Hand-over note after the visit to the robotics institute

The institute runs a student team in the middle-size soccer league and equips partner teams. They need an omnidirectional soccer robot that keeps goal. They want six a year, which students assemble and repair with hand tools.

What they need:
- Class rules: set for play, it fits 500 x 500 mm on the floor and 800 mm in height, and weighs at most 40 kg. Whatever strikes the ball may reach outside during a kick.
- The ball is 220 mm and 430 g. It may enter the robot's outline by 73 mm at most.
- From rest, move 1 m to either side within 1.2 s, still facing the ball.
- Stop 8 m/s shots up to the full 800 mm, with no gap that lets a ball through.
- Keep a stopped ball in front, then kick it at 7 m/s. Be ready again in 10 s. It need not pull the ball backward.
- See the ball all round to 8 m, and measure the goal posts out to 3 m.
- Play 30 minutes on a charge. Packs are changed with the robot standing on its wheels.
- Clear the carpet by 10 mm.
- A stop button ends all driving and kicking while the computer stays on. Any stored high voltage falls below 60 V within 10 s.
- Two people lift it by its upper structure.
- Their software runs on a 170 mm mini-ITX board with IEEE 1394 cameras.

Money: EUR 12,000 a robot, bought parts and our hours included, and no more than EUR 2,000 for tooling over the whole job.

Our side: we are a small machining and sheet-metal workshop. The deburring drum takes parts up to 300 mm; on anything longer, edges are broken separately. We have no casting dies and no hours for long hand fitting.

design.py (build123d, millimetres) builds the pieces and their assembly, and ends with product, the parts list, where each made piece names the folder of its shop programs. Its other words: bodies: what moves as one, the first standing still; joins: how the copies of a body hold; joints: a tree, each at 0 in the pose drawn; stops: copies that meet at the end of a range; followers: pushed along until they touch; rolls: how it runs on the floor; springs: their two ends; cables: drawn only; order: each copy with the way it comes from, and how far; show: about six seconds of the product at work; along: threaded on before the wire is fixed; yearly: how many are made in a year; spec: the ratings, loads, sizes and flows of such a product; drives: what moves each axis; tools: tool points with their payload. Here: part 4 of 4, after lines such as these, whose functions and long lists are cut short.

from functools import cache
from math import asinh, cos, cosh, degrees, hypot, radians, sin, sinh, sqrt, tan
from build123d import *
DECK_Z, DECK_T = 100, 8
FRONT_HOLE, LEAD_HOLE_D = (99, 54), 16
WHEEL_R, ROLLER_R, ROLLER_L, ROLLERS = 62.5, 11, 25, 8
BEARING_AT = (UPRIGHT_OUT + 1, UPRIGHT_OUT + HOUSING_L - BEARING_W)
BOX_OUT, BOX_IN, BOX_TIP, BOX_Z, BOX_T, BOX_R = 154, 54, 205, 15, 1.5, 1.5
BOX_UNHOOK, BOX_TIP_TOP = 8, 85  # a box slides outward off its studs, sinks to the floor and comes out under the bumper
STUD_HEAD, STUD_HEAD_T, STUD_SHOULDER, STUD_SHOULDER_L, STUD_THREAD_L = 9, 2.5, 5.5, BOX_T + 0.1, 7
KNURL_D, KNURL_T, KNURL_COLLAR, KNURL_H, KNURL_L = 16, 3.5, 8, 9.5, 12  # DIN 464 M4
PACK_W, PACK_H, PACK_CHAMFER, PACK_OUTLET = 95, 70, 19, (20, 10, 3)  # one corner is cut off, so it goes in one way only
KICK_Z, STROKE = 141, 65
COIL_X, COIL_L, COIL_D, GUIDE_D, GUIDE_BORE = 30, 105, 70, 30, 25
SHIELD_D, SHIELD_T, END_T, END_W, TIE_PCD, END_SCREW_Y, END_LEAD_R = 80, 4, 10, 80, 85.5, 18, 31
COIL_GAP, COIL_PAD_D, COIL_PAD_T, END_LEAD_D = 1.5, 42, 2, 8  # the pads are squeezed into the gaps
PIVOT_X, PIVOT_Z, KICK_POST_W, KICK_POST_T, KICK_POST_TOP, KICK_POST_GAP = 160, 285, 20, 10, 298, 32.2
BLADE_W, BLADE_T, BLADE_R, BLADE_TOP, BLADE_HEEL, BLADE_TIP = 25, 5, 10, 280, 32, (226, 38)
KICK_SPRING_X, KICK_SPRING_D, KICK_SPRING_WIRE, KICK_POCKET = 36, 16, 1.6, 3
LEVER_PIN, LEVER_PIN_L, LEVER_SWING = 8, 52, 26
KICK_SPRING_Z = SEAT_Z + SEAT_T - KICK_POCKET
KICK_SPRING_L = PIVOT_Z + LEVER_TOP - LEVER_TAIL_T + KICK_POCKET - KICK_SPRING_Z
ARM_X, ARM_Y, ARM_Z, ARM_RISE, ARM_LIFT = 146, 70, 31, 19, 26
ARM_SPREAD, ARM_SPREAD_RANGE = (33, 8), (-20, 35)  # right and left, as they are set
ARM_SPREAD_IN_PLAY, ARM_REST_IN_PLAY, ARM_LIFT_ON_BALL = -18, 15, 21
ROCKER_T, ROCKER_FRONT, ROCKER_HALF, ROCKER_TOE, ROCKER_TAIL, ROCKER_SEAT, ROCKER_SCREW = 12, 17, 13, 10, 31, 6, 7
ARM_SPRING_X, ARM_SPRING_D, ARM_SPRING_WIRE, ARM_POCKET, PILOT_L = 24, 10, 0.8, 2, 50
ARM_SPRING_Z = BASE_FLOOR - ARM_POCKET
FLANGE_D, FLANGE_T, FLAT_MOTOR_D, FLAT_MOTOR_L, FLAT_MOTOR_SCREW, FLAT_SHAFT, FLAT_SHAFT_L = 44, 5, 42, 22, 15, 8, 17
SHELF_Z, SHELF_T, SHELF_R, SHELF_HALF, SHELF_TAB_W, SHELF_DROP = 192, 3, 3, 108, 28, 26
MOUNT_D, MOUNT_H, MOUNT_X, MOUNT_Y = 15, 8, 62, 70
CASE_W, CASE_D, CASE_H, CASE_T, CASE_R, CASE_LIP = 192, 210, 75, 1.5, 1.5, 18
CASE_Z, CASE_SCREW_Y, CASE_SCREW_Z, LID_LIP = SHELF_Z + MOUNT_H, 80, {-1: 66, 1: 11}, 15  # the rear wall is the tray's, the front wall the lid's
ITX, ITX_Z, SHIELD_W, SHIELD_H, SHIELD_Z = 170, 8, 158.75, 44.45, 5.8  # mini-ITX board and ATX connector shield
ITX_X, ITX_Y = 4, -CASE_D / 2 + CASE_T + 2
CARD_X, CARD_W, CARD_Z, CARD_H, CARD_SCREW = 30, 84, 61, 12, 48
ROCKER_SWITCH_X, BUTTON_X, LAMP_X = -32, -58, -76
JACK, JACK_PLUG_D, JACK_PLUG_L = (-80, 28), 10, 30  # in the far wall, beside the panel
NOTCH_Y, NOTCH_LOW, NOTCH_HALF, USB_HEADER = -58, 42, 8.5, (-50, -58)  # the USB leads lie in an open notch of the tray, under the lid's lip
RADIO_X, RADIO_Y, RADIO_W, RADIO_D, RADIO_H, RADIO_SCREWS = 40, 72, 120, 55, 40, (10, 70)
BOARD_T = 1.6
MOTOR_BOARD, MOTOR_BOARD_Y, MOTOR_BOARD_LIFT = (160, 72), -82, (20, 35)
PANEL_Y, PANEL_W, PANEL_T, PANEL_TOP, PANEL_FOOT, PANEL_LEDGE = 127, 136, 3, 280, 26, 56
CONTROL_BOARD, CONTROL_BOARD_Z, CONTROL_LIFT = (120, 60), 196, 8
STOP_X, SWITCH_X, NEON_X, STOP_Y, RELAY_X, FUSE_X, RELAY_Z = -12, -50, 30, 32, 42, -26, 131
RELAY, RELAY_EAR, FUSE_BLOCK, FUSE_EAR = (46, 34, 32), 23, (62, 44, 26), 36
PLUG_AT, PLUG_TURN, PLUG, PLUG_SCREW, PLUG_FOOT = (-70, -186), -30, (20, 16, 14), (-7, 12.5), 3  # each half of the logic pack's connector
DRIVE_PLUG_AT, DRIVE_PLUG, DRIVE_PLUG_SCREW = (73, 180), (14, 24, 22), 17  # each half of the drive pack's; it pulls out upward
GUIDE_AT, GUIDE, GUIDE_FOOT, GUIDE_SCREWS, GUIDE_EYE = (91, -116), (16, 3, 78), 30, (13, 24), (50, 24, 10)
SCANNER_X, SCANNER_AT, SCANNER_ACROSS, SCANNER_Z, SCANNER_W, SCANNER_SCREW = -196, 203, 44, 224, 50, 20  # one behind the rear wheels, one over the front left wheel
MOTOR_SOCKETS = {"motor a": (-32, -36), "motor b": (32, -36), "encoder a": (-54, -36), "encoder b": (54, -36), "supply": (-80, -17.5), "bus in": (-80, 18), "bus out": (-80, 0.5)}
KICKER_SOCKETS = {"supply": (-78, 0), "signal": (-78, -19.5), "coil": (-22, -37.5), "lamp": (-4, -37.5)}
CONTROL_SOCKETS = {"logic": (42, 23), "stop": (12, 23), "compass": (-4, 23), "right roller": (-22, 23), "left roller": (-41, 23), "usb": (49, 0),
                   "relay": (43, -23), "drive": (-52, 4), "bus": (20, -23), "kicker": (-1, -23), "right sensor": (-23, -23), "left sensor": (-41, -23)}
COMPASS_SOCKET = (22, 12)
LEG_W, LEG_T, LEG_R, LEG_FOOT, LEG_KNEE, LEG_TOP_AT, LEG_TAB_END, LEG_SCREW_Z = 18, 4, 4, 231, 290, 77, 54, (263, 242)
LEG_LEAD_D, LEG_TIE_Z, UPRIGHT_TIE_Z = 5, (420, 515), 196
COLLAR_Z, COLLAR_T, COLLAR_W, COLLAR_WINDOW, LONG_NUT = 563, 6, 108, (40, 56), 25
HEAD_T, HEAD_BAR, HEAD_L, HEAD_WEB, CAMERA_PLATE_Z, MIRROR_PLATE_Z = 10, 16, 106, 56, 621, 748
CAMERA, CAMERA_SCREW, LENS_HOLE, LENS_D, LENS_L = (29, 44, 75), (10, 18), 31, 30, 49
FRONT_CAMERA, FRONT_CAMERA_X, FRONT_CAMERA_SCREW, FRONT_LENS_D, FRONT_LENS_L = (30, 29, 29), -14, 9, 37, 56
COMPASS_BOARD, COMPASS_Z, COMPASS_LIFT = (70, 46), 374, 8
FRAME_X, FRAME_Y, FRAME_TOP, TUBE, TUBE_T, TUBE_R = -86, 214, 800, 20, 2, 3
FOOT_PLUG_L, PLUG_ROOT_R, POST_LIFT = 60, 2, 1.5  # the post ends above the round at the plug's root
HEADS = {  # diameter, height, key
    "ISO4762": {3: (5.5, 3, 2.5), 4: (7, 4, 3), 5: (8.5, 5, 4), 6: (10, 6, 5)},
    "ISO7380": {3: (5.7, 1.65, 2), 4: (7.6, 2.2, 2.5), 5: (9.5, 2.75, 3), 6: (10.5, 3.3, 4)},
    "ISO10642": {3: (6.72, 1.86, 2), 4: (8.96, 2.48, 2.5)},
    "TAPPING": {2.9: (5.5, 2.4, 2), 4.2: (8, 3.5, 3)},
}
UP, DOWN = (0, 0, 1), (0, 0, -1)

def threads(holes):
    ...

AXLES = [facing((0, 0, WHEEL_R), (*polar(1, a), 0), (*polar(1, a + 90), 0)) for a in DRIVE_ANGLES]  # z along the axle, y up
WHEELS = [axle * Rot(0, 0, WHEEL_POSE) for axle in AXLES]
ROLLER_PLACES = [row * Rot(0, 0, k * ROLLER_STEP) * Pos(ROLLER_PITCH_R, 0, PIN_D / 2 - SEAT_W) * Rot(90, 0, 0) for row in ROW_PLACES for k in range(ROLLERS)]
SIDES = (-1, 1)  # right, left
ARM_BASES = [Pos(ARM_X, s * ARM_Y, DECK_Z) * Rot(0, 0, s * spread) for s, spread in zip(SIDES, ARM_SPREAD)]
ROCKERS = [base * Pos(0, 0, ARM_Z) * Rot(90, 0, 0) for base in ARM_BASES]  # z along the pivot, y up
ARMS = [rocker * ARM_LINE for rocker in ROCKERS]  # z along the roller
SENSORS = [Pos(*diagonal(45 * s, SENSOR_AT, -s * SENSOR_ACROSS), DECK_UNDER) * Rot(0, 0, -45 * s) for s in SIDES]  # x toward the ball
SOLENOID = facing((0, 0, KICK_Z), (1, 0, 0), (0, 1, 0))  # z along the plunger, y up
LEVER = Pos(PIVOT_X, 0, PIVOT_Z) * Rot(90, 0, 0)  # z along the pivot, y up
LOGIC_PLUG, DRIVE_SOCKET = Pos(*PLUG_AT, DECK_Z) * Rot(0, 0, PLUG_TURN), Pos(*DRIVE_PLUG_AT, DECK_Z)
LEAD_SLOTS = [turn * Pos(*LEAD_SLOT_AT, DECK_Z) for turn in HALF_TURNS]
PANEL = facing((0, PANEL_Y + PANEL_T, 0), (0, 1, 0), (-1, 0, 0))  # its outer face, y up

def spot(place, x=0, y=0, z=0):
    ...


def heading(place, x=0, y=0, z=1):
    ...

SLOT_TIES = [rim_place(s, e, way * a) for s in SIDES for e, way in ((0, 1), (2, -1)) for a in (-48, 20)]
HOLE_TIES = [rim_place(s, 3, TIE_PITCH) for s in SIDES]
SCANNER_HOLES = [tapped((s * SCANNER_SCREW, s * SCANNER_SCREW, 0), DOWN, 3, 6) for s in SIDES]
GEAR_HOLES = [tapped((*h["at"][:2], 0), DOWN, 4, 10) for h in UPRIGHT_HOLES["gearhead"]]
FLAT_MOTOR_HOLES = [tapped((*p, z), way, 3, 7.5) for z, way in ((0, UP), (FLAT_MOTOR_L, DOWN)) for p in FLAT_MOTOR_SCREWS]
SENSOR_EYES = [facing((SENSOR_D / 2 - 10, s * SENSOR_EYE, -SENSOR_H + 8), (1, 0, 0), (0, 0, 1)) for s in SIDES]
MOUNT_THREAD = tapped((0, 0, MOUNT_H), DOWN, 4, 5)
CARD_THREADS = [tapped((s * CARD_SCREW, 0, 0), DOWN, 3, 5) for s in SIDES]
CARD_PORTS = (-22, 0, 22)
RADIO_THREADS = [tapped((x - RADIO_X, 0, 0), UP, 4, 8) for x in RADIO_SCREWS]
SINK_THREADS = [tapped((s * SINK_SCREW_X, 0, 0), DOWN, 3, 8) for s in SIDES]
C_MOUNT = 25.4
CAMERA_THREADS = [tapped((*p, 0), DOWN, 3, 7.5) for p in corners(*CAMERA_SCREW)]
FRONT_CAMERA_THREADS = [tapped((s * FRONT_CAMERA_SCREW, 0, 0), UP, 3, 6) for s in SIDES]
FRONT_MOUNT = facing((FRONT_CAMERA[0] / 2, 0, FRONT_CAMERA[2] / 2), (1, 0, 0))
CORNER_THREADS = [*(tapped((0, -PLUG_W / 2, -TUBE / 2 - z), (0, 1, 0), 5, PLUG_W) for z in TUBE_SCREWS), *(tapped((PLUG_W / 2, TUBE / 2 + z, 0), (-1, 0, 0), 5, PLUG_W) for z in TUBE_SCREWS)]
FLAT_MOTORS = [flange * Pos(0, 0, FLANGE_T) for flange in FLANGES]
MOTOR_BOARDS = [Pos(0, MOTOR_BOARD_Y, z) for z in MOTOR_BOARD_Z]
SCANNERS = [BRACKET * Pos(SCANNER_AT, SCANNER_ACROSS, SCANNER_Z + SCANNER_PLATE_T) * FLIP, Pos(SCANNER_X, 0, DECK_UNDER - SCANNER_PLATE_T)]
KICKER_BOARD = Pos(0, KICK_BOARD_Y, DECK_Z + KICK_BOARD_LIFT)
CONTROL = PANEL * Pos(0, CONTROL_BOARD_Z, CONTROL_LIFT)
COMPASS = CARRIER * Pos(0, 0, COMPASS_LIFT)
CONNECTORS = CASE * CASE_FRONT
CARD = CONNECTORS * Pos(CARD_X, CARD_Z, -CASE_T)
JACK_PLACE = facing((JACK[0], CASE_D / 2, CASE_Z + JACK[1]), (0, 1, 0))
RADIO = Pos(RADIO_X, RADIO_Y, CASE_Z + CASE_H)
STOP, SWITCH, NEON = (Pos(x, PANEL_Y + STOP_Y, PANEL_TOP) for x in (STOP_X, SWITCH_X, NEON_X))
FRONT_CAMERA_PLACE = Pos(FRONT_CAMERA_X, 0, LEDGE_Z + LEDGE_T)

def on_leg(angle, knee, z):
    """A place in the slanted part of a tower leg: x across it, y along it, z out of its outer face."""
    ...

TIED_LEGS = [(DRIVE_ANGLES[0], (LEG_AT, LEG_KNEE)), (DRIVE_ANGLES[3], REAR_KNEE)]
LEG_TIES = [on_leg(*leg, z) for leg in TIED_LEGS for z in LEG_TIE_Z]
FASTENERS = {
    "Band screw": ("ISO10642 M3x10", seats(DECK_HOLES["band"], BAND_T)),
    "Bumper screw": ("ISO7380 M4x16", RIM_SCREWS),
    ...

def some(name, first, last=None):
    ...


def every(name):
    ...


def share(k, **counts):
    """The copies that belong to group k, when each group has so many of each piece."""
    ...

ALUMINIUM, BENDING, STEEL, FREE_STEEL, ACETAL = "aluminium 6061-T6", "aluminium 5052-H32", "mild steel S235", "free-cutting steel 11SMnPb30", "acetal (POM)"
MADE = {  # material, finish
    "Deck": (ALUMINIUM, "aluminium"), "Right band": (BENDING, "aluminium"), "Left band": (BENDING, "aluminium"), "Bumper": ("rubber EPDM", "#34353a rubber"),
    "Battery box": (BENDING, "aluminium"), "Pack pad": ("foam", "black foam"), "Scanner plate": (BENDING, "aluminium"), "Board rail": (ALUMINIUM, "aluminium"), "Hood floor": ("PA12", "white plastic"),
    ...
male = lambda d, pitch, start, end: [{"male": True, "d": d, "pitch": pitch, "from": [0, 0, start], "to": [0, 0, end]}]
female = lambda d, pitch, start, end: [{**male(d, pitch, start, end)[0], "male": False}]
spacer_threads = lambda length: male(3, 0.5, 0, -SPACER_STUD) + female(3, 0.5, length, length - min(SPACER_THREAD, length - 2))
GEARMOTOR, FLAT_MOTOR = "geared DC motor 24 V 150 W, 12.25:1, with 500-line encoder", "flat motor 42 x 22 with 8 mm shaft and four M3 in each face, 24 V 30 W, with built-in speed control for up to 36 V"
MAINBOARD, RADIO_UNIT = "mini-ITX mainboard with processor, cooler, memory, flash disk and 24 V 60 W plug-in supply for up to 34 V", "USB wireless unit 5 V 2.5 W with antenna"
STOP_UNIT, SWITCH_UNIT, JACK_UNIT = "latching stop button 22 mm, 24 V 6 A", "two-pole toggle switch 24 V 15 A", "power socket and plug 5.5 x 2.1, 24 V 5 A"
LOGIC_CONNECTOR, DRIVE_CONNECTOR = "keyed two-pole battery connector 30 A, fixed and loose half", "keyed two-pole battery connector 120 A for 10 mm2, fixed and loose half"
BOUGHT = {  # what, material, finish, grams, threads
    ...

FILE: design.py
    "Box stud": ("shoulder screw M4, shoulder 5.5 x 1.6", STEEL, "zinc steel", 2, male(4, 0.7, 0, -STUD_THREAD_L)), "Box screw": ("knurled thumb screw DIN 464 M4 x 12", STEEL, "blackened steel", 8, male(4, 0.7, 0, -KNURL_L)),
    "Window trim": ("edge trim for 8 mm plate, 310 long", "rubber EPDM", "black rubber", 4, []), "Slot trim": ("edge trim for 8 mm plate, 105 long", "rubber EPDM", "black rubber", 1.4, []),
    "Notch trim": ("edge trim for 1.5 mm sheet, 50 long", "rubber EPDM", "black rubber", 0.3, []), "Lead bush": ("insulating bush 5 x 8 x 10", "PA6", "white plastic", 0.4, []),
    "Plug": (LOGIC_CONNECTOR, "PC", "white plastic", 9, []), "Logic plug": (LOGIC_CONNECTOR, "PC", "white plastic", 9, []),
    "Drive socket": (DRIVE_CONNECTOR, "PC", "red plastic", 18, []), "Drive plug": (DRIVE_CONNECTOR, "PC", "red plastic", 16, []),
    "Grommet": ("cable grommet 16 mm, for an 8 mm wall", "rubber EPDM", "black rubber", 1, []),
    "Lever pin": ("headed hinge pin 8 x 52, hardened and ground", "bearing steel 100Cr6", "steel", 23, []), "Arm pin": ("headed hinge pin 6 x 26, hardened and ground", "bearing steel 100Cr6", "steel", 7, []),
    "Circlip": ("retaining ring DIN 471 17 x 1", "spring steel", "blackened steel", 0.8, []),
    "Scanner": ("laser scanner 240 degrees 4 m, USB 5 V 2.5 W", "PC", "black plastic", 160, threads(SCANNER_HOLES)),
    "Gearmotor": (GEARMOTOR, STEEL, "black paint", 830, threads(GEAR_HOLES)), "Gear shaft": (GEARMOTOR, "steel C45", "steel", 35, []),
    "Key": ("parallel key DIN 6885 A 5 x 5 x 14", "steel C45", "steel", 2.5, []), "Spring washer": ("conical spring washer DIN 6796 M6", "spring steel", "blackened steel", 1.4, []),
    "Coil": ("air-core solenoid coil 300 V, 1165 turns of 1.25 mm wire, 2.5 ohm, insulated", "copper", "copper", 2000, []),
    "Lever bush": ("flanged plain bush 8 x 10 x 11", "sintered bronze", "bronze", 3, []), "Arm bush": ("plain bush 6 x 8 x 12", "sintered bronze", "bronze", 2, []),
    "Flat motor": (FLAT_MOTOR, STEEL, "black paint", 100, threads(FLAT_MOTOR_HOLES)), "Flat motor shaft": (FLAT_MOTOR, "steel C45", "steel", 14, []),
    "Infrared lamp": ("infrared LED 5 mm, 20 mA, 0.03 W", "acrylic", "clear", 0.3, []), "Phototransistor": ("phototransistor 5 mm", "acrylic", "black plastic", 0.3, []),
    "Power lamp": ("LED 5 mm green, 10 mA, 0.02 W", "acrylic", "green plastic", 0.3, []),
    "Rubber mount": ("rubber-metal mount 15 x 8, M4 outside and inside", STEEL, "black rubber", 6, male(4, 0.7, 0, -6) + threads([MOUNT_THREAD])),
    "Mainboard": (MAINBOARD, "FR4", "green plastic", 620, []), "Ports": (MAINBOARD, STEEL, "steel", 90, []),
    "Camera card": ("IEEE 1394 card, three ports, on a flexible riser", "FR4", "steel", 70, threads(CARD_THREADS)),
    "Computer switch": ("snap-in rocker switch 24 V 6 A", "PA6", "red plastic", 3, []),
    "Reset button": ("push button 7 mm, 24 V 1 A", "brass C360", "black plastic", 3, male(7, 0.75, 0, -7)), "Button nut": ("ring nut M7 x 0.75", "brass C360", "steel", 0.5, female(7, 0.75, 0, 2)),
    "Jack": (JACK_UNIT, "brass C360", "steel", 4, male(8, 0.75, 0, -8)), "Jack plug": (JACK_UNIT, "PVC", "black plastic", 4, []), "Jack nut": ("ring nut M8 x 0.75", "brass C360", "steel", 0.7, female(8, 0.75, 0, 2)),
    "Radio": (RADIO_UNIT, "ABS", "white plastic", 230, threads(RADIO_THREADS)), "Antenna": (RADIO_UNIT, "ABS", "#33363c plastic", 10, []),
    "Thermal pad": ("thermal pad 132 x 24 x 0.5", "silicone", "grey rubber", 4, []), "Heat sink": ("finned heat sink 132 x 24 x 12", "aluminium 6063-T6", "black anodised aluminium", 58, threads(SINK_THREADS)),
    "Lower spacer": ("hexagon spacer M3 x 20", "brass C360", "steel", 4, spacer_threads(MOTOR_BOARD_LIFT[0])),
    "Upper spacer": ("hexagon spacer M3 x 35", "brass C360", "steel", 7, spacer_threads(MOTOR_BOARD_LIFT[1])),
    "Short spacer": ("hexagon spacer M3 x 8", "brass C360", "steel", 2, spacer_threads(CONTROL_LIFT)),
    "Compass spacer": ("hexagon spacer M3 x 8, tapped through", "brass C360", "brass", 1, female(3, 0.5, 0, COMPASS_LIFT)),
    "Long nut": ("coupling nut M5 x 25", STEEL, "zinc steel", 7, female(5, 0.8, 0, LONG_NUT)),
    "Stop button": (STOP_UNIT, "PA6", "red plastic", 45, male(22, 1, 0, -14)), "Stop nut": ("ring nut M22 x 1", "PA6", "black plastic", 2, female(22, 1, 0, 6)),
    "Main switch": (SWITCH_UNIT, "PA6", "steel", 22, male(12, 0.75, 0, -10)), "Switch nut": ("ring nut M12 x 0.75", "brass C360", "steel", 2, female(12, 0.75, 0, 3)),
    "Bank lamp": ("neon lamp 10 mm, red, 0.2 W, goes out at 60 V", "PC", "red plastic", 5, male(10, 0.75, 0, -10)), "Lamp nut": ("ring nut M10 x 0.75", "PA6", "black plastic", 0.5, female(10, 0.75, 0, 3)),
    "Relay": ("power relay 24 V 150 A, coil 4 W, with diode", "PA6", "black plastic", 110, []),
    "Fuse": ("fuse block 100 A with minus bar, blade fuses 2 x 40, 7.5, 5 and 3 A", "PA6", "black plastic", 110, []),
    "Camera": ("IEEE 1394 colour camera 2/3 inch, 12 V 3 W, C-mount", ALUMINIUM, "#3b3b48 paint", 130, threads(CAMERA_THREADS) + female(C_MOUNT, 0.794, 0, -6)),
    "Lens": ("C-mount lens 8 mm", ALUMINIUM, "black paint", 70, male(C_MOUNT, 0.794, 0, -4)),
    "Front camera": ("IEEE 1394 compact camera 12 V 2 W, C-mount", ALUMINIUM, "#70747a paint", 58,
                     threads(FRONT_CAMERA_THREADS) + [{"male": False, "d": C_MOUNT, "pitch": 0.794, "from": spot(FRONT_MOUNT), "to": spot(FRONT_MOUNT, z=-4.2)}]),
    "Front lens": ("C-mount zoom lens 4 to 12 mm", ALUMINIUM, "#1b212c paint", 85, male(C_MOUNT, 0.794, 0, -4)),
    "Corner": ("corner connector for square tube 20 x 2", "aluminium A380", "#241f24 paint", 75, threads(CORNER_THREADS)),
}
PIECES = {name: {"folder": name.lower().replace(" ", "_"), "material": material, "finish": finish} for name, (material, finish) in MADE.items()}
PIECES |= {f"{side} {name}": {"folder": f"horn_{name}", "material": "TPU", "finish": finish}
           for side, name, finish in (("Right", "cap", "#7d87a3 plastic"), ("Right", "pad", "#8b8a96 plastic"), ("Left", "cap", "black plastic"), ("Left", "pad", "black plastic"))}
PIECES |= {name: {"bought": what, "material": material, "finish": finish, "grams": grams, **({"threads": cut} if cut else {})} for name, (what, material, finish, grams, cut) in BOUGHT.items()}
PIECES |= {name: {"bought": what} for name, (what, _) in FASTENERS.items()}
PIECES |= {name: {"bought": f"BEARING {size}"} for size, rings in ((6804, ("Outer ring", "Inner ring")), (6803, ("Spindle ring", "Axle ring"))) for name in rings}
for name, (what, _) in FASTENERS.items():
    if what.split()[0] in HEADS:
        PIECES[name]["finish"] = "blackened steel" if name == "Hub screw" else "zinc steel"
for name in ("Cable tie", "Side tie", "Leg tie", "Upright tie", "Circlip"):
    PIECES[name]["flexible"] = True

# ---- What moves
WHEEL_NAMES, ARM_NAMES = ["front right wheel", "front left wheel", "rear left wheel", "rear right wheel"], ["right", "left"]
BODIES, JOINTS, STOPS, SPRINGS, DRIVES = {"frame": ["Deck-1"]}, [], [], [], []


def joint(name, on, place, members, **words):
    BODIES[name] = members
    JOINTS.append({"name": name, "type": "hinge", "on": on, "moves": name, "at": spot(place), "axis": heading(place), **words})


for k, name in enumerate(WHEEL_NAMES):
    joint(name, "frame", AXLES[k] * Pos(0, 0, BEARING_AT[0]), share(k, Wheel_shaft=1, Gear_shaft=1, Inner_ring=2, Bearing_spacer=1, Key=1, Wheel_hub=1, Wheel_core=1, Wheel_ring=2,
                                                                  Hub_screw=4, Ring_screw=2 * ROLLERS, Roller_pin=2 * ROLLERS, Wheel_washer=1, Wheel_screw=1))
    DRIVES.append({"joint": name, "by": share(k, Gearmotor=1, Gear_shaft=1), "rated": 1.7, "peak": 6, "speed": 3700})  # 5.8 A and 20 A at 30 mNm/A, 12.25:1, 81%; 4 m/s at the rim
for k, place in enumerate(ROLLER_PLACES):
    joint(f"roller {k + 1}", WHEEL_NAMES[k // (2 * ROLLERS)], place, share(k, Roller=1, Roller_bush=1))
joint("plunger", "frame", SOLENOID * Pos(0, 0, COIL_X), ["Plunger-1", "Nose-1", "Plunger stud-1"], type="slide", range=[0, STROKE])
joint("lever", "frame", LEVER, ["Lever head-1", "Blade-1", *some("Lever bush", 1, 2), *every("Blade screw")], range=[0, LEVER_SWING])  # after a full shot it sinks up to 16 degrees into its rubber stop
DRIVES.append({"joint": "plunger", "by": ["Coil-1", "Plunger-1"], "rated": 480, "peak": 600, "speed": 4500})  # rated is the mean of a 15 ms pulse of 45 A, not a lasting force
STOPS += [{"joint": "plunger", "at": 0, "between": ["Nose-1", "Buffer-1"]}, {"joint": "plunger", "at": STROKE, "between": ["Plunger-1", "Stroke buffer-1"]},
          {"joint": "lever", "at": LEVER_SWING, "between": ["Lever head-1", "Lever stop-1"]}]
SPRINGS.append({"copy": "Kicker spring-1", "from": ["frame", [PIVOT_X - KICK_SPRING_X, 0, KICK_SPRING_Z]], "to": ["lever", [PIVOT_X - KICK_SPRING_X, 0, KICK_SPRING_Z + KICK_SPRING_L]]})
for k, (side, s) in enumerate(zip(ARM_NAMES, SIDES)):
    spread = sorted(s * (limit - ARM_SPREAD[k]) for limit in ARM_SPREAD_RANGE)
    joint(f"{side} spread", "frame", ARM_BASES[k], share(k, Arm_base=1, Arm_pin=1, Arm_pin_screw=1, Arm_screw=1, Spring_washer=1, Lock_screw=1, Lock_washer=1, Spring_pilot=1, Rest_nut=1),
          range=spread, holds_by=[f"Arm base-{k + 1}", "Deck-1"])
    joint(f"{side} arm", f"{side} spread", ROCKERS[k], share(k, Rocker=1, Arm_bush=1, Arm_flange=1, Flange_screw=2, Flat_motor=1, Flat_motor_screw=4, Roller_axle=1, Axle_screw=4,
                                                         Axle_ring=2, Roller_spacer=1, Circlip=1), range=[0, ARM_LIFT])
    joint(f"{side} ball roller", f"{side} arm", FLAT_MOTORS[k], share(k, Flat_motor_shaft=1, Quill=1, Quill_pin=1, Spindle=1, Spindle_ring=2, Foam_sleeve=1))
    BODIES[f"{side} spread"].append(f"Arm spring-{k + 1}")
    DRIVES.append({"joint": f"{side} ball roller", "by": share(k, Flat_motor=1, Flat_motor_shaft=1), "rated": 0.08, "peak": 0.2, "speed": 12000})  # draws the ball onto the kicker's foot; a keeper does not tow it backward
    STOPS += [{"joint": f"{side} spread", "at": end, "between": [f"Lock screw-{k + 1}", "Deck-1"]} for end in spread]
    STOPS += [{"joint": f"{side} arm", "at": end, "between": share(k, Rocker=1, Arm_base=1)} for end in (0, ARM_LIFT)]
    SPRINGS.append({"copy": f"Arm spring-{k + 1}", "from": [f"{side} spread", spot(ARM_BASES[k], -ARM_SPRING_X, 0, ARM_SPRING_Z)], "to": [f"{side} arm", spot(ROCKERS[k], -ARM_SPRING_X, ROCKER_SEAT)]})

JOINS = [
    *([*share(k, Roller=1, Roller_bush=1), "overmould"] for k in range(len(ROLLER_PLACES))),
    # N7 and k5 are light fits: the housing's land and the wheel screw hold the rings along the axle
    *([f"Outer ring-{k + 1}", f"Bearing housing-{k // 2 + 1}", "press"] for k in range(8)), *([f"Inner ring-{k + 1}", f"Wheel shaft-{k // 2 + 1}", "press"] for k in range(8)),
    *([f"Cable tie-{k + 1}", "Bumper-1", "tie"] for k in range(len(SLOT_TIES + HOLE_TIES))), *([tie, "Bumper-1", "tie"] for tie in some("Side tie", 1, 2)),
    *([f"Leg tie-{k + 1}", leg, "tie"] for k, leg in enumerate(["Front leg-1"] * 2 + ["Rear leg-2"] * 2)), ["Upright tie-1", "Upright-1", "tie"],
    ["Grommet-1", "Deck-1", "snap"], ["Notch trim-1", "Case tray-1", "glue"], ["Slot trim-1", "Deck-1", "glue"], ["Slot trim-2", "Deck-1", "glue"],
    ["Window trim-1", "Deck-1", "glue"], ["Pack pad-1", "Deck-1", "glue"], ["Pack pad-2", "Deck-1", "glue"],
    ["Guide tube-1", "Coil-1", "glue"], ["Stroke buffer-1", "End plate-1", "glue"], ["Lead bush-1", "End plate-1", "glue"], ["Buffer-1", "End plate-2", "glue"], ["Lever stop-1", "Spring seat-1", "glue"],
    *([f"Lever bush-{k}", "Lever head-1", "press"] for k in (1, 2)), *([dowel, "Spring seat-1", "press"] for dowel in every("Seat dowel")),
    *([f"Spindle ring-{k + 1}", f"Spindle-{k // 2 + 1}", "press"] for k in range(4)),
    *([*share(k, **pair), how] for k in (0, 1) for pair, how in (
        (dict(Arm_bush=1, Rocker=1), "press"), (dict(Foam_sleeve=1, Spindle=1), "glue"), (dict(Circlip=1, Roller_axle=1), "snap"),
        (dict(Plate_dowel=1, End_plate=1), "press"), (dict(Post_dowel=1, Kicker_post=1), "press"),
        (dict(Infrared_lamp=1, Sensor_housing=1), "glue"), (dict(Phototransistor=1, Sensor_housing=1), "glue"))),
    *([nut, sheet, "press"] for name, sheet in (("Tray standoff", "Case tray-1"), ("Tray nut", "Case tray-1"), ("Tab nut", "Shelf-1"), ("Shelf nut", "Shelf-1"), ("Panel nut", "Panel-1")) for nut in every(name)),
    *([nut, f"Battery box-{k // 2 + 1}", "press"] for k, nut in enumerate(every("Box nut"))),
    ["Computer switch-1", "Case tray-1", "snap"], ["Power lamp-1", "Case tray-1", "glue"],
]


# ---- Order of assembly
def put(names, way=UP, travel=60, **words):
    return {"put": [names] if isinstance(names, str) else names, "from": list(way), "travel": travel, **words}


def screw_in(name, first=1, last=None, travel=None):
    """Steps for these copies of a fastener, each along its own axis; those that lie alike go in together."""
    what, places = FASTENERS[name]
    length, ways = float((what.split("x") + [12])[1]) + 3, {}
    for k in range(first, (last or len(places)) + 1):
        ways.setdefault(tuple(round(v, 5) + 0 for v in heading(places[k - 1])), []).append(f"{name}-{k}")
    return [put(names, way, travel or length) for way, names in ways.items()]


def screws_of(name, k, n):
    return screw_in(name, k * n + 1, k * n + n)


def group(name, first, *steps):
    return {"group": name, "steps": [{"put": [first] if isinstance(first, str) else first}, *steps]}


def drive_steps(k):
    n, out, back = k + 1, heading(AXLES[k]), heading(AXLES[k], z=-1)
    rollers = range(2 * ROLLERS * k, 2 * ROLLERS * n)
    rows = [step for row, way in ((2 * k, out), (2 * k + 1, back)) for step in (
        put([f"@roller {i + 1}" for i in range(ROLLERS * row, ROLLERS * (row + 1))], way, 20), put(f"Wheel ring-{row + 1}", way, 20), *screws_of("Ring screw", row, ROLLERS))]
    return [
        *(group(f"roller {i + 1}", f"Roller bush-{i + 1}", *(put(f"{name}-{i + 1}", heading(ROLLER_PLACES[i]), 35) for name in ("Roller", "Roller pin"))) for i in rollers),
        group(f"wheel {n}", f"Wheel core-{n}", put(f"Wheel hub-{n}", back, 40), *screws_of("Hub screw", k, 4), *rows),
        group(f"spindle {n}", f"Bearing housing-{n}", put(share(2 * k, Outer_ring=1, Inner_ring=1), back, 15), put(f"Bearing spacer-{n}", out, 20),
              put(share(2 * k + 1, Outer_ring=1, Inner_ring=1), out, 15), put(f"Wheel shaft-{n}", back, 55), put(f"Key-{n}", heading(WHEELS[k], 1, 0, 0), 10)),
        group(f"drive {n}", f"Upright-{n}", put(share(k, Gearmotor=1, Gear_shaft=1), back, 35), *screws_of("Gearhead screw", k, 4), put(f"@spindle {n}", out, 30), *screws_of("Housing screw", k, 4),
              put(f"@wheel {n}", out, 50), put(f"Wheel washer-{n}", out, 20), *screws_of("Wheel screw", k, 1)),
        put(f"@drive {n}", DOWN, 200)]


def arm_steps(k):
    n, out, back = k + 1, heading(ARMS[k]), heading(ARMS[k], z=-1)
    return [
        group(f"ball roller {n}", f"Spindle-{n}", put(share(2 * k, Spindle_ring=1, Axle_ring=1), back, 10), put(f"Roller spacer-{n}", out, 70), put(share(2 * k + 1, Spindle_ring=1, Axle_ring=1), out, 40)),
        group(f"arm {n}", f"Rocker-{n}", put(f"Arm bush-{n}", heading(ROCKERS[k]), 15), put(f"Arm flange-{n}", out, 10), *screws_of("Flange screw", k, 2),
              put(share(k, Flat_motor=1, Flat_motor_shaft=1), out, 10), *screws_of("Flat motor screw", k, 4), put(f"Roller axle-{n}", out, 20), *screws_of("Axle screw", k, 4),
              put(f"@ball roller {n}", out, 50), put(f"Circlip-{n}", out, 35), put(f"Quill-{n}", out, 80), *screws_of("Quill pin", k, 1), put(f"Foam sleeve-{n}", out, 80)),
        group(f"arm unit {n}", f"Arm base-{n}", put(f"Spring pilot-{n}", UP, 45), put(f"Arm spring-{n}", UP, 45), put(f"@arm {n}", UP, 45), put(f"Arm pin-{n}", heading(ROCKERS[k]), 30),
              *screws_of("Arm pin screw", k, 1), *screws_of("Rest nut", k, 1)),
        put(f"@arm unit {n}"), put(f"Spring washer-{n}", DOWN, 10), *screws_of("Arm screw", k, 1), put(f"Lock washer-{n}", DOWN, 10), *screws_of("Lock screw", k, 1)]


FRONT, BACK, RIGHT, LEFT = (1, 0, 0), (-1, 0, 0), (0, -1, 0), (0, 1, 0)
# For service: a drive drops out after five screws; the motor boards slide out to the right; the kicker board slides out to the left, once the bank's lamp is dark and the panel is off;
# the computer's lid slides off, once the radio is unplugged and the top bar and right post are lifted off their plugs.
# A pack is changed with the robot on its wheels: pull its plug, take out two thumb screws, and draw its box out along the floor.
ORDER = [
    {"put": ["Deck-1"]}, put(["Grommet-1", "Window trim-1", *some("Slot trim", 1, 2)], UP, 14), put(some("Box stud", 1, 4) + some("Pack pad", 1, 2), DOWN, 10),
    put("Right band-1", DOWN, 30), put("Left band-1", DOWN, 30), *screw_in("Band screw"), put("Bumper-1", DOWN, 40), *screw_in("Bumper screw"), *screw_in("Bumper nut"),
    {"put": some("Cable tie", 1, len(SLOT_TIES + HOLE_TIES)) + some("Side tie", 1, 2), "in_place": "tied"},
    put(["Right cap-1", "Left cap-1"]), put(["Right pad-1", "Left pad-1"], DOWN), *screw_in("Horn screw"), *screw_in("Horn nut"),
    *(step for k in (0, 1) for step in (
        group(f"ball sensor {k + 1}", f"Sensor housing-{k + 1}", put(share(k, Infrared_lamp=1, Phototransistor=1), heading(SENSORS[k], -1, 0, 0), 20)), put(f"@ball sensor {k + 1}", DOWN, 30))),
    *screw_in("Sensor screw"),
    group("solenoid", "Guide tube-1", put("Coil-1", FRONT, 130), put("Coil pad-1", BACK, 15), put("Coil pad-2", FRONT, 15), put("Shield-1", FRONT, 130), put("End plate-1", BACK, 20), put("End plate-2", FRONT, 20),
          put(every("Tie rod"), BACK, 140), *screw_in("Tie nut"), put(["Stroke buffer-1", "Lead bush-1"], BACK, 15), put("Buffer-1", FRONT, 10),
          put("Plunger-1", BACK, 75), put("Plunger stud-1", FRONT, 120), put("Nose-1", FRONT, 100), put(every("Plate dowel"), DOWN, 12)),
    put("@solenoid"), *screw_in("Solenoid screw"),
    group("lever", "Lever head-1", put("Lever bush-1", RIGHT, 15), put("Lever bush-2", LEFT, 15), put("Blade-1", FRONT, 10), *screw_in("Blade screw")),
    group("lever unit", "Spring seat-1", *screw_in("Seat dowel"), put("Lever stop-1", UP, 10), put("Kicker spring-1", UP, 55), put(some("Kicker post", 1, 2), FRONT, 15), *screw_in("Seat screw"), *screw_in("Post dowel"),
          {"put": ["@lever"], "path": [[0, 0, 5], [90, 0, 0]]}, put("Lever pin-1", RIGHT, 55), *screw_in("Lever pin screw")),
    *(step for k in (0, 1) for step in arm_steps(k)),
    *(step for k in range(4) for step in drive_steps(k)), *screw_in("Upright screw"),
    *(group(f"scanner {k + 1}", f"Scanner-{k + 1}", put(f"Scanner plate-{k + 1}", heading(SCANNERS[k]), 10), *screws_of("Scanner screw", k, 2)) for k in (0, 1)),
    put("@scanner 2", DOWN, 80), *screws_of("Scanner plate screw", 1, 2), put("Cable guide-1"), *screw_in("Guide screw"),
    group("shelf", "Shelf-1", *screw_in("Tab nut", travel=5), *screw_in("Shelf nut", travel=5)), put("@shelf", UP, 120), *screw_in("Shelf screw"), put(some("Rubber mount", 1, 4), UP, 10),
    put("@lever unit", UP, 170), *screw_in("Kicker post screw"),
    *(group(f"motor board {k + 1}", f"Heat sink-{k + 1}", put(f"Thermal pad-{k + 1}", UP, 10), put(f"Motor board-{k + 1}", UP, 10), *screws_of("Sink screw", k, 2)) for k in (0, 1)),
    group("motor boards", some("Board rail", 1, 2), put(some("Lower spacer", 1, 4), UP, 10), put("@motor board 1"), put(some("Upper spacer", 1, 4), UP, 10), put("@motor board 2"), *screw_in("Motor board screw")),
    {"put": ["@motor boards"], "path": [[0, 0, 2], [0, -90, 0], [0, 0, 200]]}, *screw_in("Rail screw"),
    group("kicker board", "Hood floor-1", put("Kicker board-1"), *screw_in("Kicker board screw"), put("Hood-1", UP, 85)),
    {"put": ["@kicker board"], "path": [[0, 0, 1.6], [0, 95, 0], [0, 0, 200]]}, *screw_in("Hood screw"),
    group("panel", "Panel-1", *screw_in("Panel nut", travel=5), put(["Stop button-1", "Main switch-1", "Bank lamp-1"]), put("Stop nut-1", DOWN, 50), put(["Switch nut-1", "Lamp nut-1"], DOWN, 40)),
    {"put": ["@panel"], "path": [[0, 6, 0], [0, 0, 200]]}, *screw_in("Panel screw"),
    put(some("Short spacer", 1, 4), LEFT, 10), put("Control board-1", LEFT, 40), *screw_in("Board screw"), put(["Relay-1", "Fuse-1"], LEFT, 30), *screw_in("Relay screw"),
    put(["Plug-1", "Logic plug-1"]), *screw_in("Plug screw"), put(["Drive socket-1", "Drive plug-1"], UP, 20), *screw_in("Socket screw"),
    group("tray", "Case tray-1", put(every("Tray standoff"), DOWN, 10), *screw_in("Tray nut", travel=5), put("Notch trim-1", UP, 35)),
    put("@tray"), *screw_in("Tray screw"), {"put": ["Mainboard-1", "Ports-1"], "path": [[0, 4, 0], [0, 0, 5], [0, 10, 0], [0, 0, 80]]}, *screw_in("Mainboard screw"),
    {"put": ["Camera card-1"], "path": [[0, 3, 0], [0, 0, 30]]}, *screw_in("Card screw"),
    put(["Computer switch-1", "Reset button-1"], RIGHT, 20), {"put": ["Button nut-1", "Power lamp-1"], "path": [[0, 15, 0], [0, 0, 30]]},
    {"put": ["Jack-1", "Jack plug-1"], "path": [[0, 15, 0], [0, 0, 90]]}, {"put": ["Jack nut-1"], "path": [[0, -15, 0], [0, 0, 60]]},
    *(put(leg, heading(AXLES[k]), 20) for k, leg in enumerate(some("Front leg", 1, 2) + some("Rear leg", 1, 2))), *screw_in("Leg screw"),
    put("Scanner bracket-1", heading(AXLES[1]), 20), *screw_in("Bracket screw"), put("@scanner 1", heading(AXLES[1]), 70), *screws_of("Scanner plate screw", 0, 2),
    {"put": [*some("Leg tie", 1, len(LEG_TIES)), "Upright tie-1"], "in_place": "tied"},
    put("Collar-1"), put(every("Front rod") + every("Rear rod"), UP, 130), put(every("Leg nut"), DOWN, 115), put(some("Long nut", 1, 4), UP, 230),
    put(some("Ledge nut", 1, 2), DOWN, 24),
    group("front camera", "Camera ledge-1", put("Front camera-1", UP, 10), *screw_in("Front camera screw"), put("Front lens-1", FRONT, 10)), put("@front camera", DOWN, 22),
    group("compass", "Board carrier-1", put(some("Compass spacer", 1, 2), BACK, 10), *screw_in("Compass screw", 3, 4), put("Compass board-1", BACK, 10), *screw_in("Compass screw", 1, 2)),
    put("@compass", DOWN, 17), put(some("Ledge nut", 3, 4), DOWN, 14),
    put(some("Camera nut", 1, 4), UP, 185), group("camera", "Camera plate-1", put("Camera-1", DOWN, 10), *screw_in("Camera screw"), put("Lens-1", UP, 20)),
    put("@camera", UP, 260), put(some("Camera nut", 5, 8), UP, 170), put(some("Mirror nut", 1, 4), UP, 60),
    group("mirror", "Mirror plate-1", put("Mirror-1", DOWN, 10), put("Mirror cup-1", UP, 10), *screw_in("Mirror screw")), put("@mirror", UP, 80), put(some("Mirror nut", 5, 8), UP, 45),
    put(some("Top nut", 1, 4), UP, 25), put("Top plate-1", UP, 20), put(some("Top nut", 5, 8), UP, 15),
    group("lid", "Case lid-1", put(["Radio-1", "Antenna-1"], UP, 10), *screw_in("Radio screw")),
    {"put": ["@lid"], "path": [[0, 0, 3], [0, -260, 0]]}, *screw_in("Lid screw"),

    put(some("Post foot", 1, 2)), put(some("Backing plate", 1, 2), DOWN, 30), *screw_in("Foot screw"), put(some("Post", 1, 2), UP, FOOT_PLUG_L + 10),
    group("top bar", "Top bar-1", put("Corner-1", RIGHT, 50), put("Corner-2", LEFT, 50), *screw_in("Bar screw")), put("@top bar", UP, 50), *screw_in("Post screw"),
    *(step for k, rail in enumerate(("Logic", "Drive")) for step in (
        group(f"battery {k + 1}", f"Battery box-{k + 1}", *screw_in("Box nut", 2 * k + 1, 2 * k + 2, 5), put(f"{rail} pack-1", UP, 90)),
        {"put": [f"@battery {k + 1}"], "path": [[0, SIDES[k] * BOX_UNHOOK, 0], [0, 0, -BOX_Z], [0, SIDES[k] * 170, 0]]})),
    put(some("Box screw", 1, 4), UP, 15),
]

# ---- Cables
# Drive rail, 25.9 V, 12 A in the mean of a match and 89 A peak: left pack (105 A, 80 A slow fuse), 120 A plug, 150 A relay and fuse block, all on 10 mm2. From the block, a red and a black lead each:
#   to each motor board (40 A peak, 40 A fuse, 6 mm2), to the kicker's charger (3 A, 5 A fuse), and to the control board, which passes it on to the two ball rollers (6.3 A peak, 7.5 A fuse).
#   The block's 3 A fuse hangs on the pack's side of the relay: through it the control board fills the rail over 10 ohm, and closes the relay when less than 3 V lie across it.
#   If the rail stands with both open, the relay has welded, and RUN is withheld.
# Logic rail, 25.9 V, 4 A: right pack with its 5 A fuse, a plug that fits no other, two-pole main switch; then a lead of two cores each to the computer's jack and to the control board, which feeds compass, ball sensors and the bus.
# The stop button feeds the relay's coil and the RUN line, which the control board's watchdog also drops. Without RUN the bridges short the wheel motors and brake, the charger stops and the bank is dumped; the computer stays on.
# Wheel motors (5.8 A, 20 A peak) and their encoders: the lower motor board serves the right pair, the upper one the left pair; the bus brings them CAN, RUN and 24 V for their logic.
# Kicker rail, 300 V, 45 A for 15 ms, isolated from packs and frame: kicker board, 10 A slow fuse, coil. Dumped, the bank is under 60 V in 8 s; until then the lamp on the panel glows.
# The computer feeds and reads the cameras over IEEE 1394, and the scanners, the radio and the control board over USB.
# No lead fits a socket of the control board whose pins differ from its own. CAN and USB pass a TVS array behind their sockets.
RED, BLACK, GREY, WHITE, BLUE, YELLOW = (f"{colour} rubber" for colour in ("#c8242c", "#17171a", "#a9b0c0", "#e9e8e4", "#a9c4de", "#eed24c"))
CABLES = []


def lead(d, finish, points, sweep=6, ends_on="frame"):
    """A cable along a line of corners, each rounded to so many diameters, or as far as there is room."""
    line = [Vector(p) for p in points]
    ways = [(b - a).normalized() for a, b in zip(line, line[1:])]
    slopes = [0, *(tan(radians(a.get_angle(b)) / 2) for a, b in zip(ways, ways[1:])), 0]
    room = [(b - a).length / (s + t or 1) for a, b, s, t in zip(line, line[1:], slopes, slopes[1:])]
    stations = [(line[0], ways[0])]
    for k, corner in enumerate(line[1:-1]):
        r, before, after, slope = min(sweep * d, room[k], room[k + 1]), ways[k], ways[k + 1], slopes[k + 1]
        middle = corner + (after - before).normalized() * r * (hypot(1, slope) - 1)
        stations += [(corner - before * r * slope, before), (middle, (before + after).normalized()), (corner + after * r * slope, after)]
    stations.append((line[-1], ways[-1]))
    through = [["frame", list(p), list(way)] for (p, way), (following, _) in zip(stations, stations[1:]) if (following - p).length > 1]
    CABLES.append({"d": d, "finish": finish, "through": through + [[ends_on, list(line[-1]), list(ways[-1])]]})


def socket(board, at, way=None, out=24):
    """The end of a lead: a corner in front of a socket, and its plug in the socket's mouth. Sockets without a way stand upright."""
    mouth = Vector(spot(board, *at, BOARD_T + (3 if way else 7)))
    return [mouth + Vector(way or heading(board)) * out, mouth - Vector(way or (0, 0, 0)) * 6]


def shifted(points, by):
    return [Vector(p) + Vector(by) for p in points]


# Wheel motors and encoders: up through the deck's window, out under the lower board, and in a loose loop to their sockets
LANE_Z = DECK_Z + 6
for board, side, motor, encoder, swing, near, top in (
        (0, "a", (-30, -30, 82), (-16, -16, 78), 84, -170, 164), (0, "b", (14, -30, 79), (14, -14, 78), -70, -152, 158),
        (1, "a", (-23, 23, 82), (-12, 16, 78), 88, -146, 178), (1, "b", (14, 28, 79), (14, 14, 78), -76, -140, 172)):
    for d, finish, start, kind, more in ((5.5, GREY, motor, "motor", 0), (4.5, WHITE, encoder, "encoder", 9)):
        lane = min(start[0], (14 if board == 0 else 2) - (6 if more else 0))
        y, x, end = near - more, swing - more * (1 if swing > 0 else -1), socket(MOTOR_BOARDS[board], MOTOR_SOCKETS[f"{kind} {side}"], RIGHT, 22 + more)
        lead(d, finish, [start, (lane, start[1] - 26, LANE_Z), (lane, y, LANE_Z), (x, y, LANE_Z + 6), (x, y + 6, top - more / 2), *end], 9)

# Packs to their plugs
PACK_TOP, PLUG_TOP = BOX_T + PACK_H + PACK_OUTLET[2] + BOX_Z - DECK_Z, 2 * DRIVE_PLUG[2]
for finish, s in ((RED, -1), (BLACK, 1)):
    lead(3.5, finish, [spot(LEAD_SLOTS[0], -4.5 * s, 0, PACK_TOP), spot(LEAD_SLOTS[0], -4.5 * s, 0, 34 - 3 * s), spot(LOGIC_PLUG, PLUG[0] + 34, 3.5 * s - 2, 20), spot(LOGIC_PLUG, PLUG[0], 3.5 * s, 7)])
    lead(6.5, finish, [spot(LEAD_SLOTS[1], 4.5 * s, 0, PACK_TOP), spot(LEAD_SLOTS[1], 4.5 * s, 0, 70 + 4 * s), spot(DRIVE_SOCKET, 0, -5.5 * s, 70 + 4 * s), spot(DRIVE_SOCKET, 0, -5.5 * s, PLUG_TOP)])

# Logic rail
UNDER_CASE, JACK_END = SHELF_Z + MOUNT_H / 2, spot(JACK_PLACE, z=JACK_PLUG_L)
to_switch = lambda x, y: [(x, spot(SWITCH, 0, y)[1], 222), spot(SWITCH, 0, y, -48), spot(SWITCH, 0, y, -30)]
lead(3.5, RED, [spot(LOGIC_PLUG, -PLUG[0], -3.5, 8), spot(LOGIC_PLUG, -PLUG[0] - 14, -3.5, 12), (-97, -168, 168), (-44, -150, UNDER_CASE + 10), (-44, -110, UNDER_CASE), (-44, 110, UNDER_CASE), (-76, 112, 212), *to_switch(-76, -4)], 12)
lead(3.5, BLACK, [spot(LOGIC_PLUG, -PLUG[0], 3.5, 8), spot(LOGIC_PLUG, -PLUG[0] - 13, 3.5, 12), (-80, -166, 172), (-38, -146, UNDER_CASE + 5), (-38, -110, UNDER_CASE), (-38, 118, UNDER_CASE), (-82, 118, 201), *to_switch(-82, 4)])
lead(4, BLACK, [spot(SWITCH, 0, 6, -22), spot(SWITCH, 0, 26, -22), *socket(CONTROL, CONTROL_SOCKETS["logic"], out=36)])
lead(4, BLACK, [spot(SWITCH, -6, 0, -22), spot(SWITCH, JACK[0] - SWITCH_X - 10, 0, -22), (JACK[0] - 4, spot(SWITCH)[1], JACK_END[2] + 2), JACK_END])
JACK_INSIDE, PC_SWITCH, MAINBOARD_TOP = spot(JACK_PLACE, z=-14), spot(CONNECTORS, ROCKER_SWITCH_X, CARD_Z, -14), CASE_Z + ITX_Z + BOARD_T
PLUG_IN_SUPPLY = ITX_X - 74
lead(2.5, RED, [JACK_INSIDE, (JACK[0], 76, JACK_INSIDE[2]), (-76, 66, 261), (ROCKER_SWITCH_X, 0, 263), (ROCKER_SWITCH_X, -60, 261), PC_SWITCH])
lead(2.5, RED, [Vector(PC_SWITCH) + (0, 0, -4), (ROCKER_SWITCH_X, -40, 257), (PLUG_IN_SUPPLY, 0, 262), (PLUG_IN_SUPPLY, 0, MAINBOARD_TOP + 32)])
lead(2.5, BLACK, [Vector(JACK_INSIDE) + (-2.6, 0, 0), (JACK[0] - 2.6, 76, JACK_INSIDE[2]), (-80, 62, 258), (PLUG_IN_SUPPLY, 16, 262), (PLUG_IN_SUPPLY, 16, MAINBOARD_TOP + 32)])
for x, depth in ((BUTTON_X, -14), (LAMP_X, -6.5)):
    lead(2, GREY, [spot(CONNECTORS, x, CARD_Z, depth), (x, -74, CASE_Z + CARD_Z), (x + 8, -74, MAINBOARD_TOP)])
lead(2, GREY, [spot(CARD, 0, -4, -68), (CARD_X + 40, -20, 257), (CARD_X + 40, -20, MAINBOARD_TOP)])  # the card's riser

# Drive rail
WALL, GAP_X = PANEL_Y + PANEL_T + 14, -90  # the terminals' distance from the middle, and the gap between hood and upright
on_relay = lambda x, y, out=0: spot(PANEL, -RELAY_X - x, RELAY_Z + y, RELAY[2] + out)
on_block = lambda x, y, out=0: spot(PANEL, -FUSE_X - x, RELAY_Z + y, FUSE_BLOCK[2] + out)
lead(6.5, RED, [spot(DRIVE_SOCKET, -DRIVE_PLUG[0] / 2, 6, 8), on_relay(-10, -11, 26), on_relay(-10, -11)])
lead(6.5, BLACK, [spot(DRIVE_SOCKET, -DRIVE_PLUG[0] / 2, -6, 8), (20, 170, DECK_Z + 8), on_block(4, -15, 26), on_block(4, -15)])
for d, y in ((6.5, -13), (4, 13)):  # the switched side, and the pack's side for the 3 A fuse
    lead(d, RED, [(RELAY_X - RELAY[0] / 2, WALL, RELAY_Z + y), (FUSE_X + FUSE_BLOCK[0] / 2, WALL, RELAY_Z + y)])
for d, z, board, at, out in ((2.5, 113, KICKER_BOARD, KICKER_SOCKETS["supply"], 14), (5, 129, MOTOR_BOARDS[0], MOTOR_SOCKETS["supply"], 26), (5, 142, MOTOR_BOARDS[1], MOTOR_SOCKETS["supply"], 26)):
    for finish, s in ((RED, -1), (BLACK, 1)):
        level, end = z + s * (d + 0.2) / 2, shifted(socket(board, at, BACK, out + s * d / 2), (0, -s * 0.7 * d, 0))
        along = [(GAP_X, 100, level), (end[0].X, 60, level), (end[0].X, -40, end[0].Z)] if d > 3 else []
        lead(d, finish, [(FUSE_X - FUSE_BLOCK[0] / 2, WALL, level), (GAP_X, WALL, level), *along, *end])
for d, finish, k, x, y in ((3, RED, -1, 26, 16), (3, BLACK, 0, 26, -15), (2.5, RED, 1, 26, 8)):
    lead(d, finish, [on_block(x, y), on_block(x, y, 38 + 4 * k), *shifted(socket(CONTROL, CONTROL_SOCKETS["drive"], out=46 + 4 * k), (0, 0, -4 * k))])
lead(3, BLACK, [on_relay(-14, 10), on_relay(-14, 10, 12), *socket(CONTROL, CONTROL_SOCKETS["relay"], out=27)])
lead(3, BLACK, [spot(STOP, z=-44), *socket(CONTROL, CONTROL_SOCKETS["stop"], out=STOP_Y - PANEL_T - CONTROL_LIFT - BOARD_T - 7)])

# Kicker rail
lead(4.5, RED, [spot(SOLENOID, END_LEAD_R, 0, COIL_X + COIL_GAP), (0, END_LEAD_R, KICK_Z), *socket(KICKER_BOARD, KICKER_SOCKETS["coil"], RIGHT, 20)])
lead(3, RED, [*socket(KICKER_BOARD, KICKER_SOCKETS["lamp"], RIGHT, 11)[::-1], (-4, 38, 176), (GAP_X, 36, 176), (GAP_X, 124, 180), (-76, 190, 200), (NEON_X, 186, 232), spot(NEON, z=-48), spot(NEON, z=-28)])

# Signals from the control board
lead(4.5, GREY, [*socket(CONTROL, CONTROL_SOCKETS["bus"])[::-1], (-80, 168, 166), (GAP_X, 124, 164), (GAP_X, 100, 164), (-98, 20, 168), *socket(MOTOR_BOARDS[1], MOTOR_SOCKETS["bus in"], BACK, 18)])
lead(4.5, GREY, [*socket(MOTOR_BOARDS[1], MOTOR_SOCKETS["bus out"], BACK, 17)[::-1], *socket(MOTOR_BOARDS[0], MOTOR_SOCKETS["bus in"], BACK, 17)])
BUS_END = socket(MOTOR_BOARDS[0], MOTOR_SOCKETS["bus out"], BACK, 6)
lead(0.7, GREY, [*shifted(BUS_END[::-1], (0, 2.5, 0)), *shifted(BUS_END, (0, -2.5, 0))])  # the plug whose 120 ohm resistor ends the bus
lead(3.5, GREY, [*socket(CONTROL, CONTROL_SOCKETS["kicker"], out=30)[::-1], (-80, 174, 158), (GAP_X, 124, 156), (-86, 64, 156), *socket(KICKER_BOARD, KICKER_SOCKETS["signal"], BACK, 16)])
for sensor, name, under in zip(SENSORS, ("right sensor", "left sensor"), ([(146, 44, 80), (146, -44, 80)], [])):
    for k, eye in enumerate(SENSOR_EYES):
        x, y, z = FRONT_HOLE[0] + 3 * k - 1.5, FRONT_HOLE[1] + (-2 if under else 2), 154 + 3 * k + 6 * bool(under)
        start = shifted(socket(CONTROL, CONTROL_SOCKETS[name], out=14 + 6 * bool(under))[::-1], (5 * k - 2.5, 0, 0))
        to_legs = [spot(sensor * eye, 0, -45 if under else 45, -13), spot(sensor * eye, z=-13), spot(sensor * eye, z=-4)]
        lead(2, GREY, [*start, (80, 154, z), (90, 122, z), (x, y, z - 20), (x, y, 80), *under, *to_legs])
to_motor = lambda k: [spot(FLAT_MOTORS[k], 0, 44, 11), spot(FLAT_MOTORS[k], 0, FLAT_MOTOR_D / 2, 11)]
SLEEVED = [(130, -42, 256), (143, -44, 206)]  # a braided sleeve guards the lead beside the kicker's lever
lead(4, BLACK, [*socket(CONTROL, CONTROL_SOCKETS["right roller"], out=26)[::-1], (74, 166, 232), (94, 122, 250), (113, 84, 280), (104, 20, 312), (112, -36, 312), SLEEVED[0]])
lead(10, YELLOW, SLEEVED)
lead(4, BLACK, [SLEEVED[1], (147, -45, 191), *to_motor(0)], ends_on="right arm")
lead(4, BLACK, [*socket(CONTROL, CONTROL_SOCKETS["left roller"], out=20)[::-1], (76, 160, 218), (88, 120, 222), (112, 88, 226), (140, 58, 226), *to_motor(1)], ends_on="left arm")
lead(4, WHITE, [*socket(CONTROL, CONTROL_SOCKETS["compass"], out=34)[::-1], (-84, 180, 214), (-90, 120, 212), (-118, 70, 208), (-122, -70, 215), (-112, -88, 278), (-82, -62, 345),
                *socket(COMPASS, COMPASS_SOCKET, out=22)])


# From the computer: USB from the mainboard's headers through the tray's notch, IEEE 1394 from the card's face
def from_case(y, z, out=22):
    x, y, z = USB_HEADER[0] + z, NOTCH_Y + y, CASE_Z + NOTCH_LOW + 9 + z
    return [(x, y, MAINBOARD_TOP + 9), (x, y, z), (-CASE_W / 2 - out, y, z)]


RADIO_PLUG = [spot(RADIO, -RADIO_W / 2 - x, 0, 23) for x in (12, 0)]
lead(4, WHITE, [*from_case(3, -3), (-114, 70, 240), (-90, 120, 242), (-90, 170, 200), *socket(CONTROL, CONTROL_SOCKETS["usb"], out=22)])
lead(4, WHITE, [*from_case(-3, -3, 28), (-124, -40, 190), (-116, 0, 108), (-34, 0, 108), (-34, 0, 82), (-90, 0, 80), (SCANNER_X + SCANNER_W / 2, 0, 74)])
lead(6, BLACK, [*from_case(-3, 3, 32), (-108, -50, 310), (-52, -40, 338), (-54, 40, 338), (-54, RADIO_Y, 298), RADIO_PLUG[0]], 4)
lead(9, RED, RADIO_PLUG)
lead(5, BLACK, [*from_case(3.5, 3, 28), (-104, -42, 304), (-40, -24, 338), (0, -20, 353), (44, -20, 356), (90, -22, 340), (122, -10, 318), (128, 50, 310), (140, 76, 250),
                spot(SCANNERS[0], 0, SCANNER_W / 2 + 24, -24), spot(SCANNERS[0], 0, SCANNER_W / 2, -24)], 4.5)
CAMERA_PORT_Z = CAMERA_PLATE_Z - CAMERA[2] + 7
beside = lambda leg, z: spot(on_leg(*TIED_LEGS[leg], z), (LEG_W + LEG_LEAD_D) / 2 + 0.5)
round_leg = [spot(on_leg(*TIED_LEGS[1], 358), x, 0, 14) for x in (12, -26)]
lead(LEG_LEAD_D, WHITE, [spot(CARD, CARD_PORTS[2], 0, -6), spot(CARD, CARD_PORTS[2], 0, 28), (4, -140, 240), (12, -142, 140), (GUIDE_AT[0], -140, DECK_Z + GUIDE_EYE[0]), (GUIDE_AT[0], -92, DECK_Z + GUIDE_EYE[0]),
                         (116, -82, 176), (120, -82, 230), (126, -80, 300), beside(0, 380), beside(0, 400)], 12)
lead(LEG_LEAD_D, BLUE, [beside(0, 400), beside(0, CAMERA_PORT_Z), (44, -12, CAMERA_PORT_Z), (CAMERA[0] / 2, -12, CAMERA_PORT_Z)], 5)
lead(LEG_LEAD_D, BLUE, [(0, -CAMERA[1] / 2, CAMERA_PORT_Z), (0, -62, CAMERA_PORT_Z), beside(1, CAMERA_PORT_Z), beside(1, 390), *round_leg, (-92, -30, 405), (-84, 0, 478), spot(FRONT_CAMERA_PLACE, -FRONT_CAMERA[0] / 2, 0, 14)], 5)

product = {
    "name": "Omnidirectional soccer robot, goalkeeper",
    "yearly": 6,
    "pieces": PIECES,
    "bodies": BODIES,
    "joins": JOINS,
    "joints": JOINTS,
    "stops": STOPS,
    "followers": [{"joint": "lever", "between": ["Blade-1", "Nose-1"], "toward": -1}],
    "springs": SPRINGS,
    "drives": DRIVES,
    "rolls": {"along": [1, 0, 0], "wheels": [[name, *share(k, Roller=2 * ROLLERS)] for k, name in enumerate(WHEEL_NAMES)]},
    "tools": [{"on": "Blade-1", "at": [BLADE_TIP[0], 0, BLADE_TIP[1]], "payload_kg": 0.43}],
    "cables": CABLES,
    "order": ORDER,
    "show": [
        # Spread and rest are set by hand before a match
        {"move": {"roll": 400, **{f"{side} spread": s * (ARM_SPREAD_IN_PLAY - spread) for side, s, spread in zip(ARM_NAMES, SIDES, ARM_SPREAD)}, "right arm": ARM_REST_IN_PLAY, "left arm": ARM_REST_IN_PLAY}, "seconds": 1.5},
        {"move": {"right arm": ARM_LIFT_ON_BALL, "left arm": ARM_LIFT_ON_BALL, "right ball roller": 720, "left ball roller": -720}, "seconds": 1.2},
        {"move": {"plunger": STROKE, "right arm": ARM_REST_IN_PLAY, "left arm": ARM_REST_IN_PLAY}, "seconds": 0.4},
        {"move": {"plunger": 0}, "seconds": 0.9},
        {"move": {"roll": 0}, "seconds": 1.5},
    ],
    "spec": {"grams": 31000, "size": [None, None, FRAME_TOP], "volts": 25.9, "watts": 300, "run_hours": 0.5,
             "work": [{"drive": "plunger", "by": "motor", "out": "lever", "travel": 25, "newtons": 32000, "rated": 480}],  # sends the ball off at 7 m/s
             "loads": [{"joint": "plunger", "newtons": 600}, {"on": "Top bar-1", "newtons": 310, "way": [0, 0, 1]}]},  # a full shot; the robot lifted by its frame
}
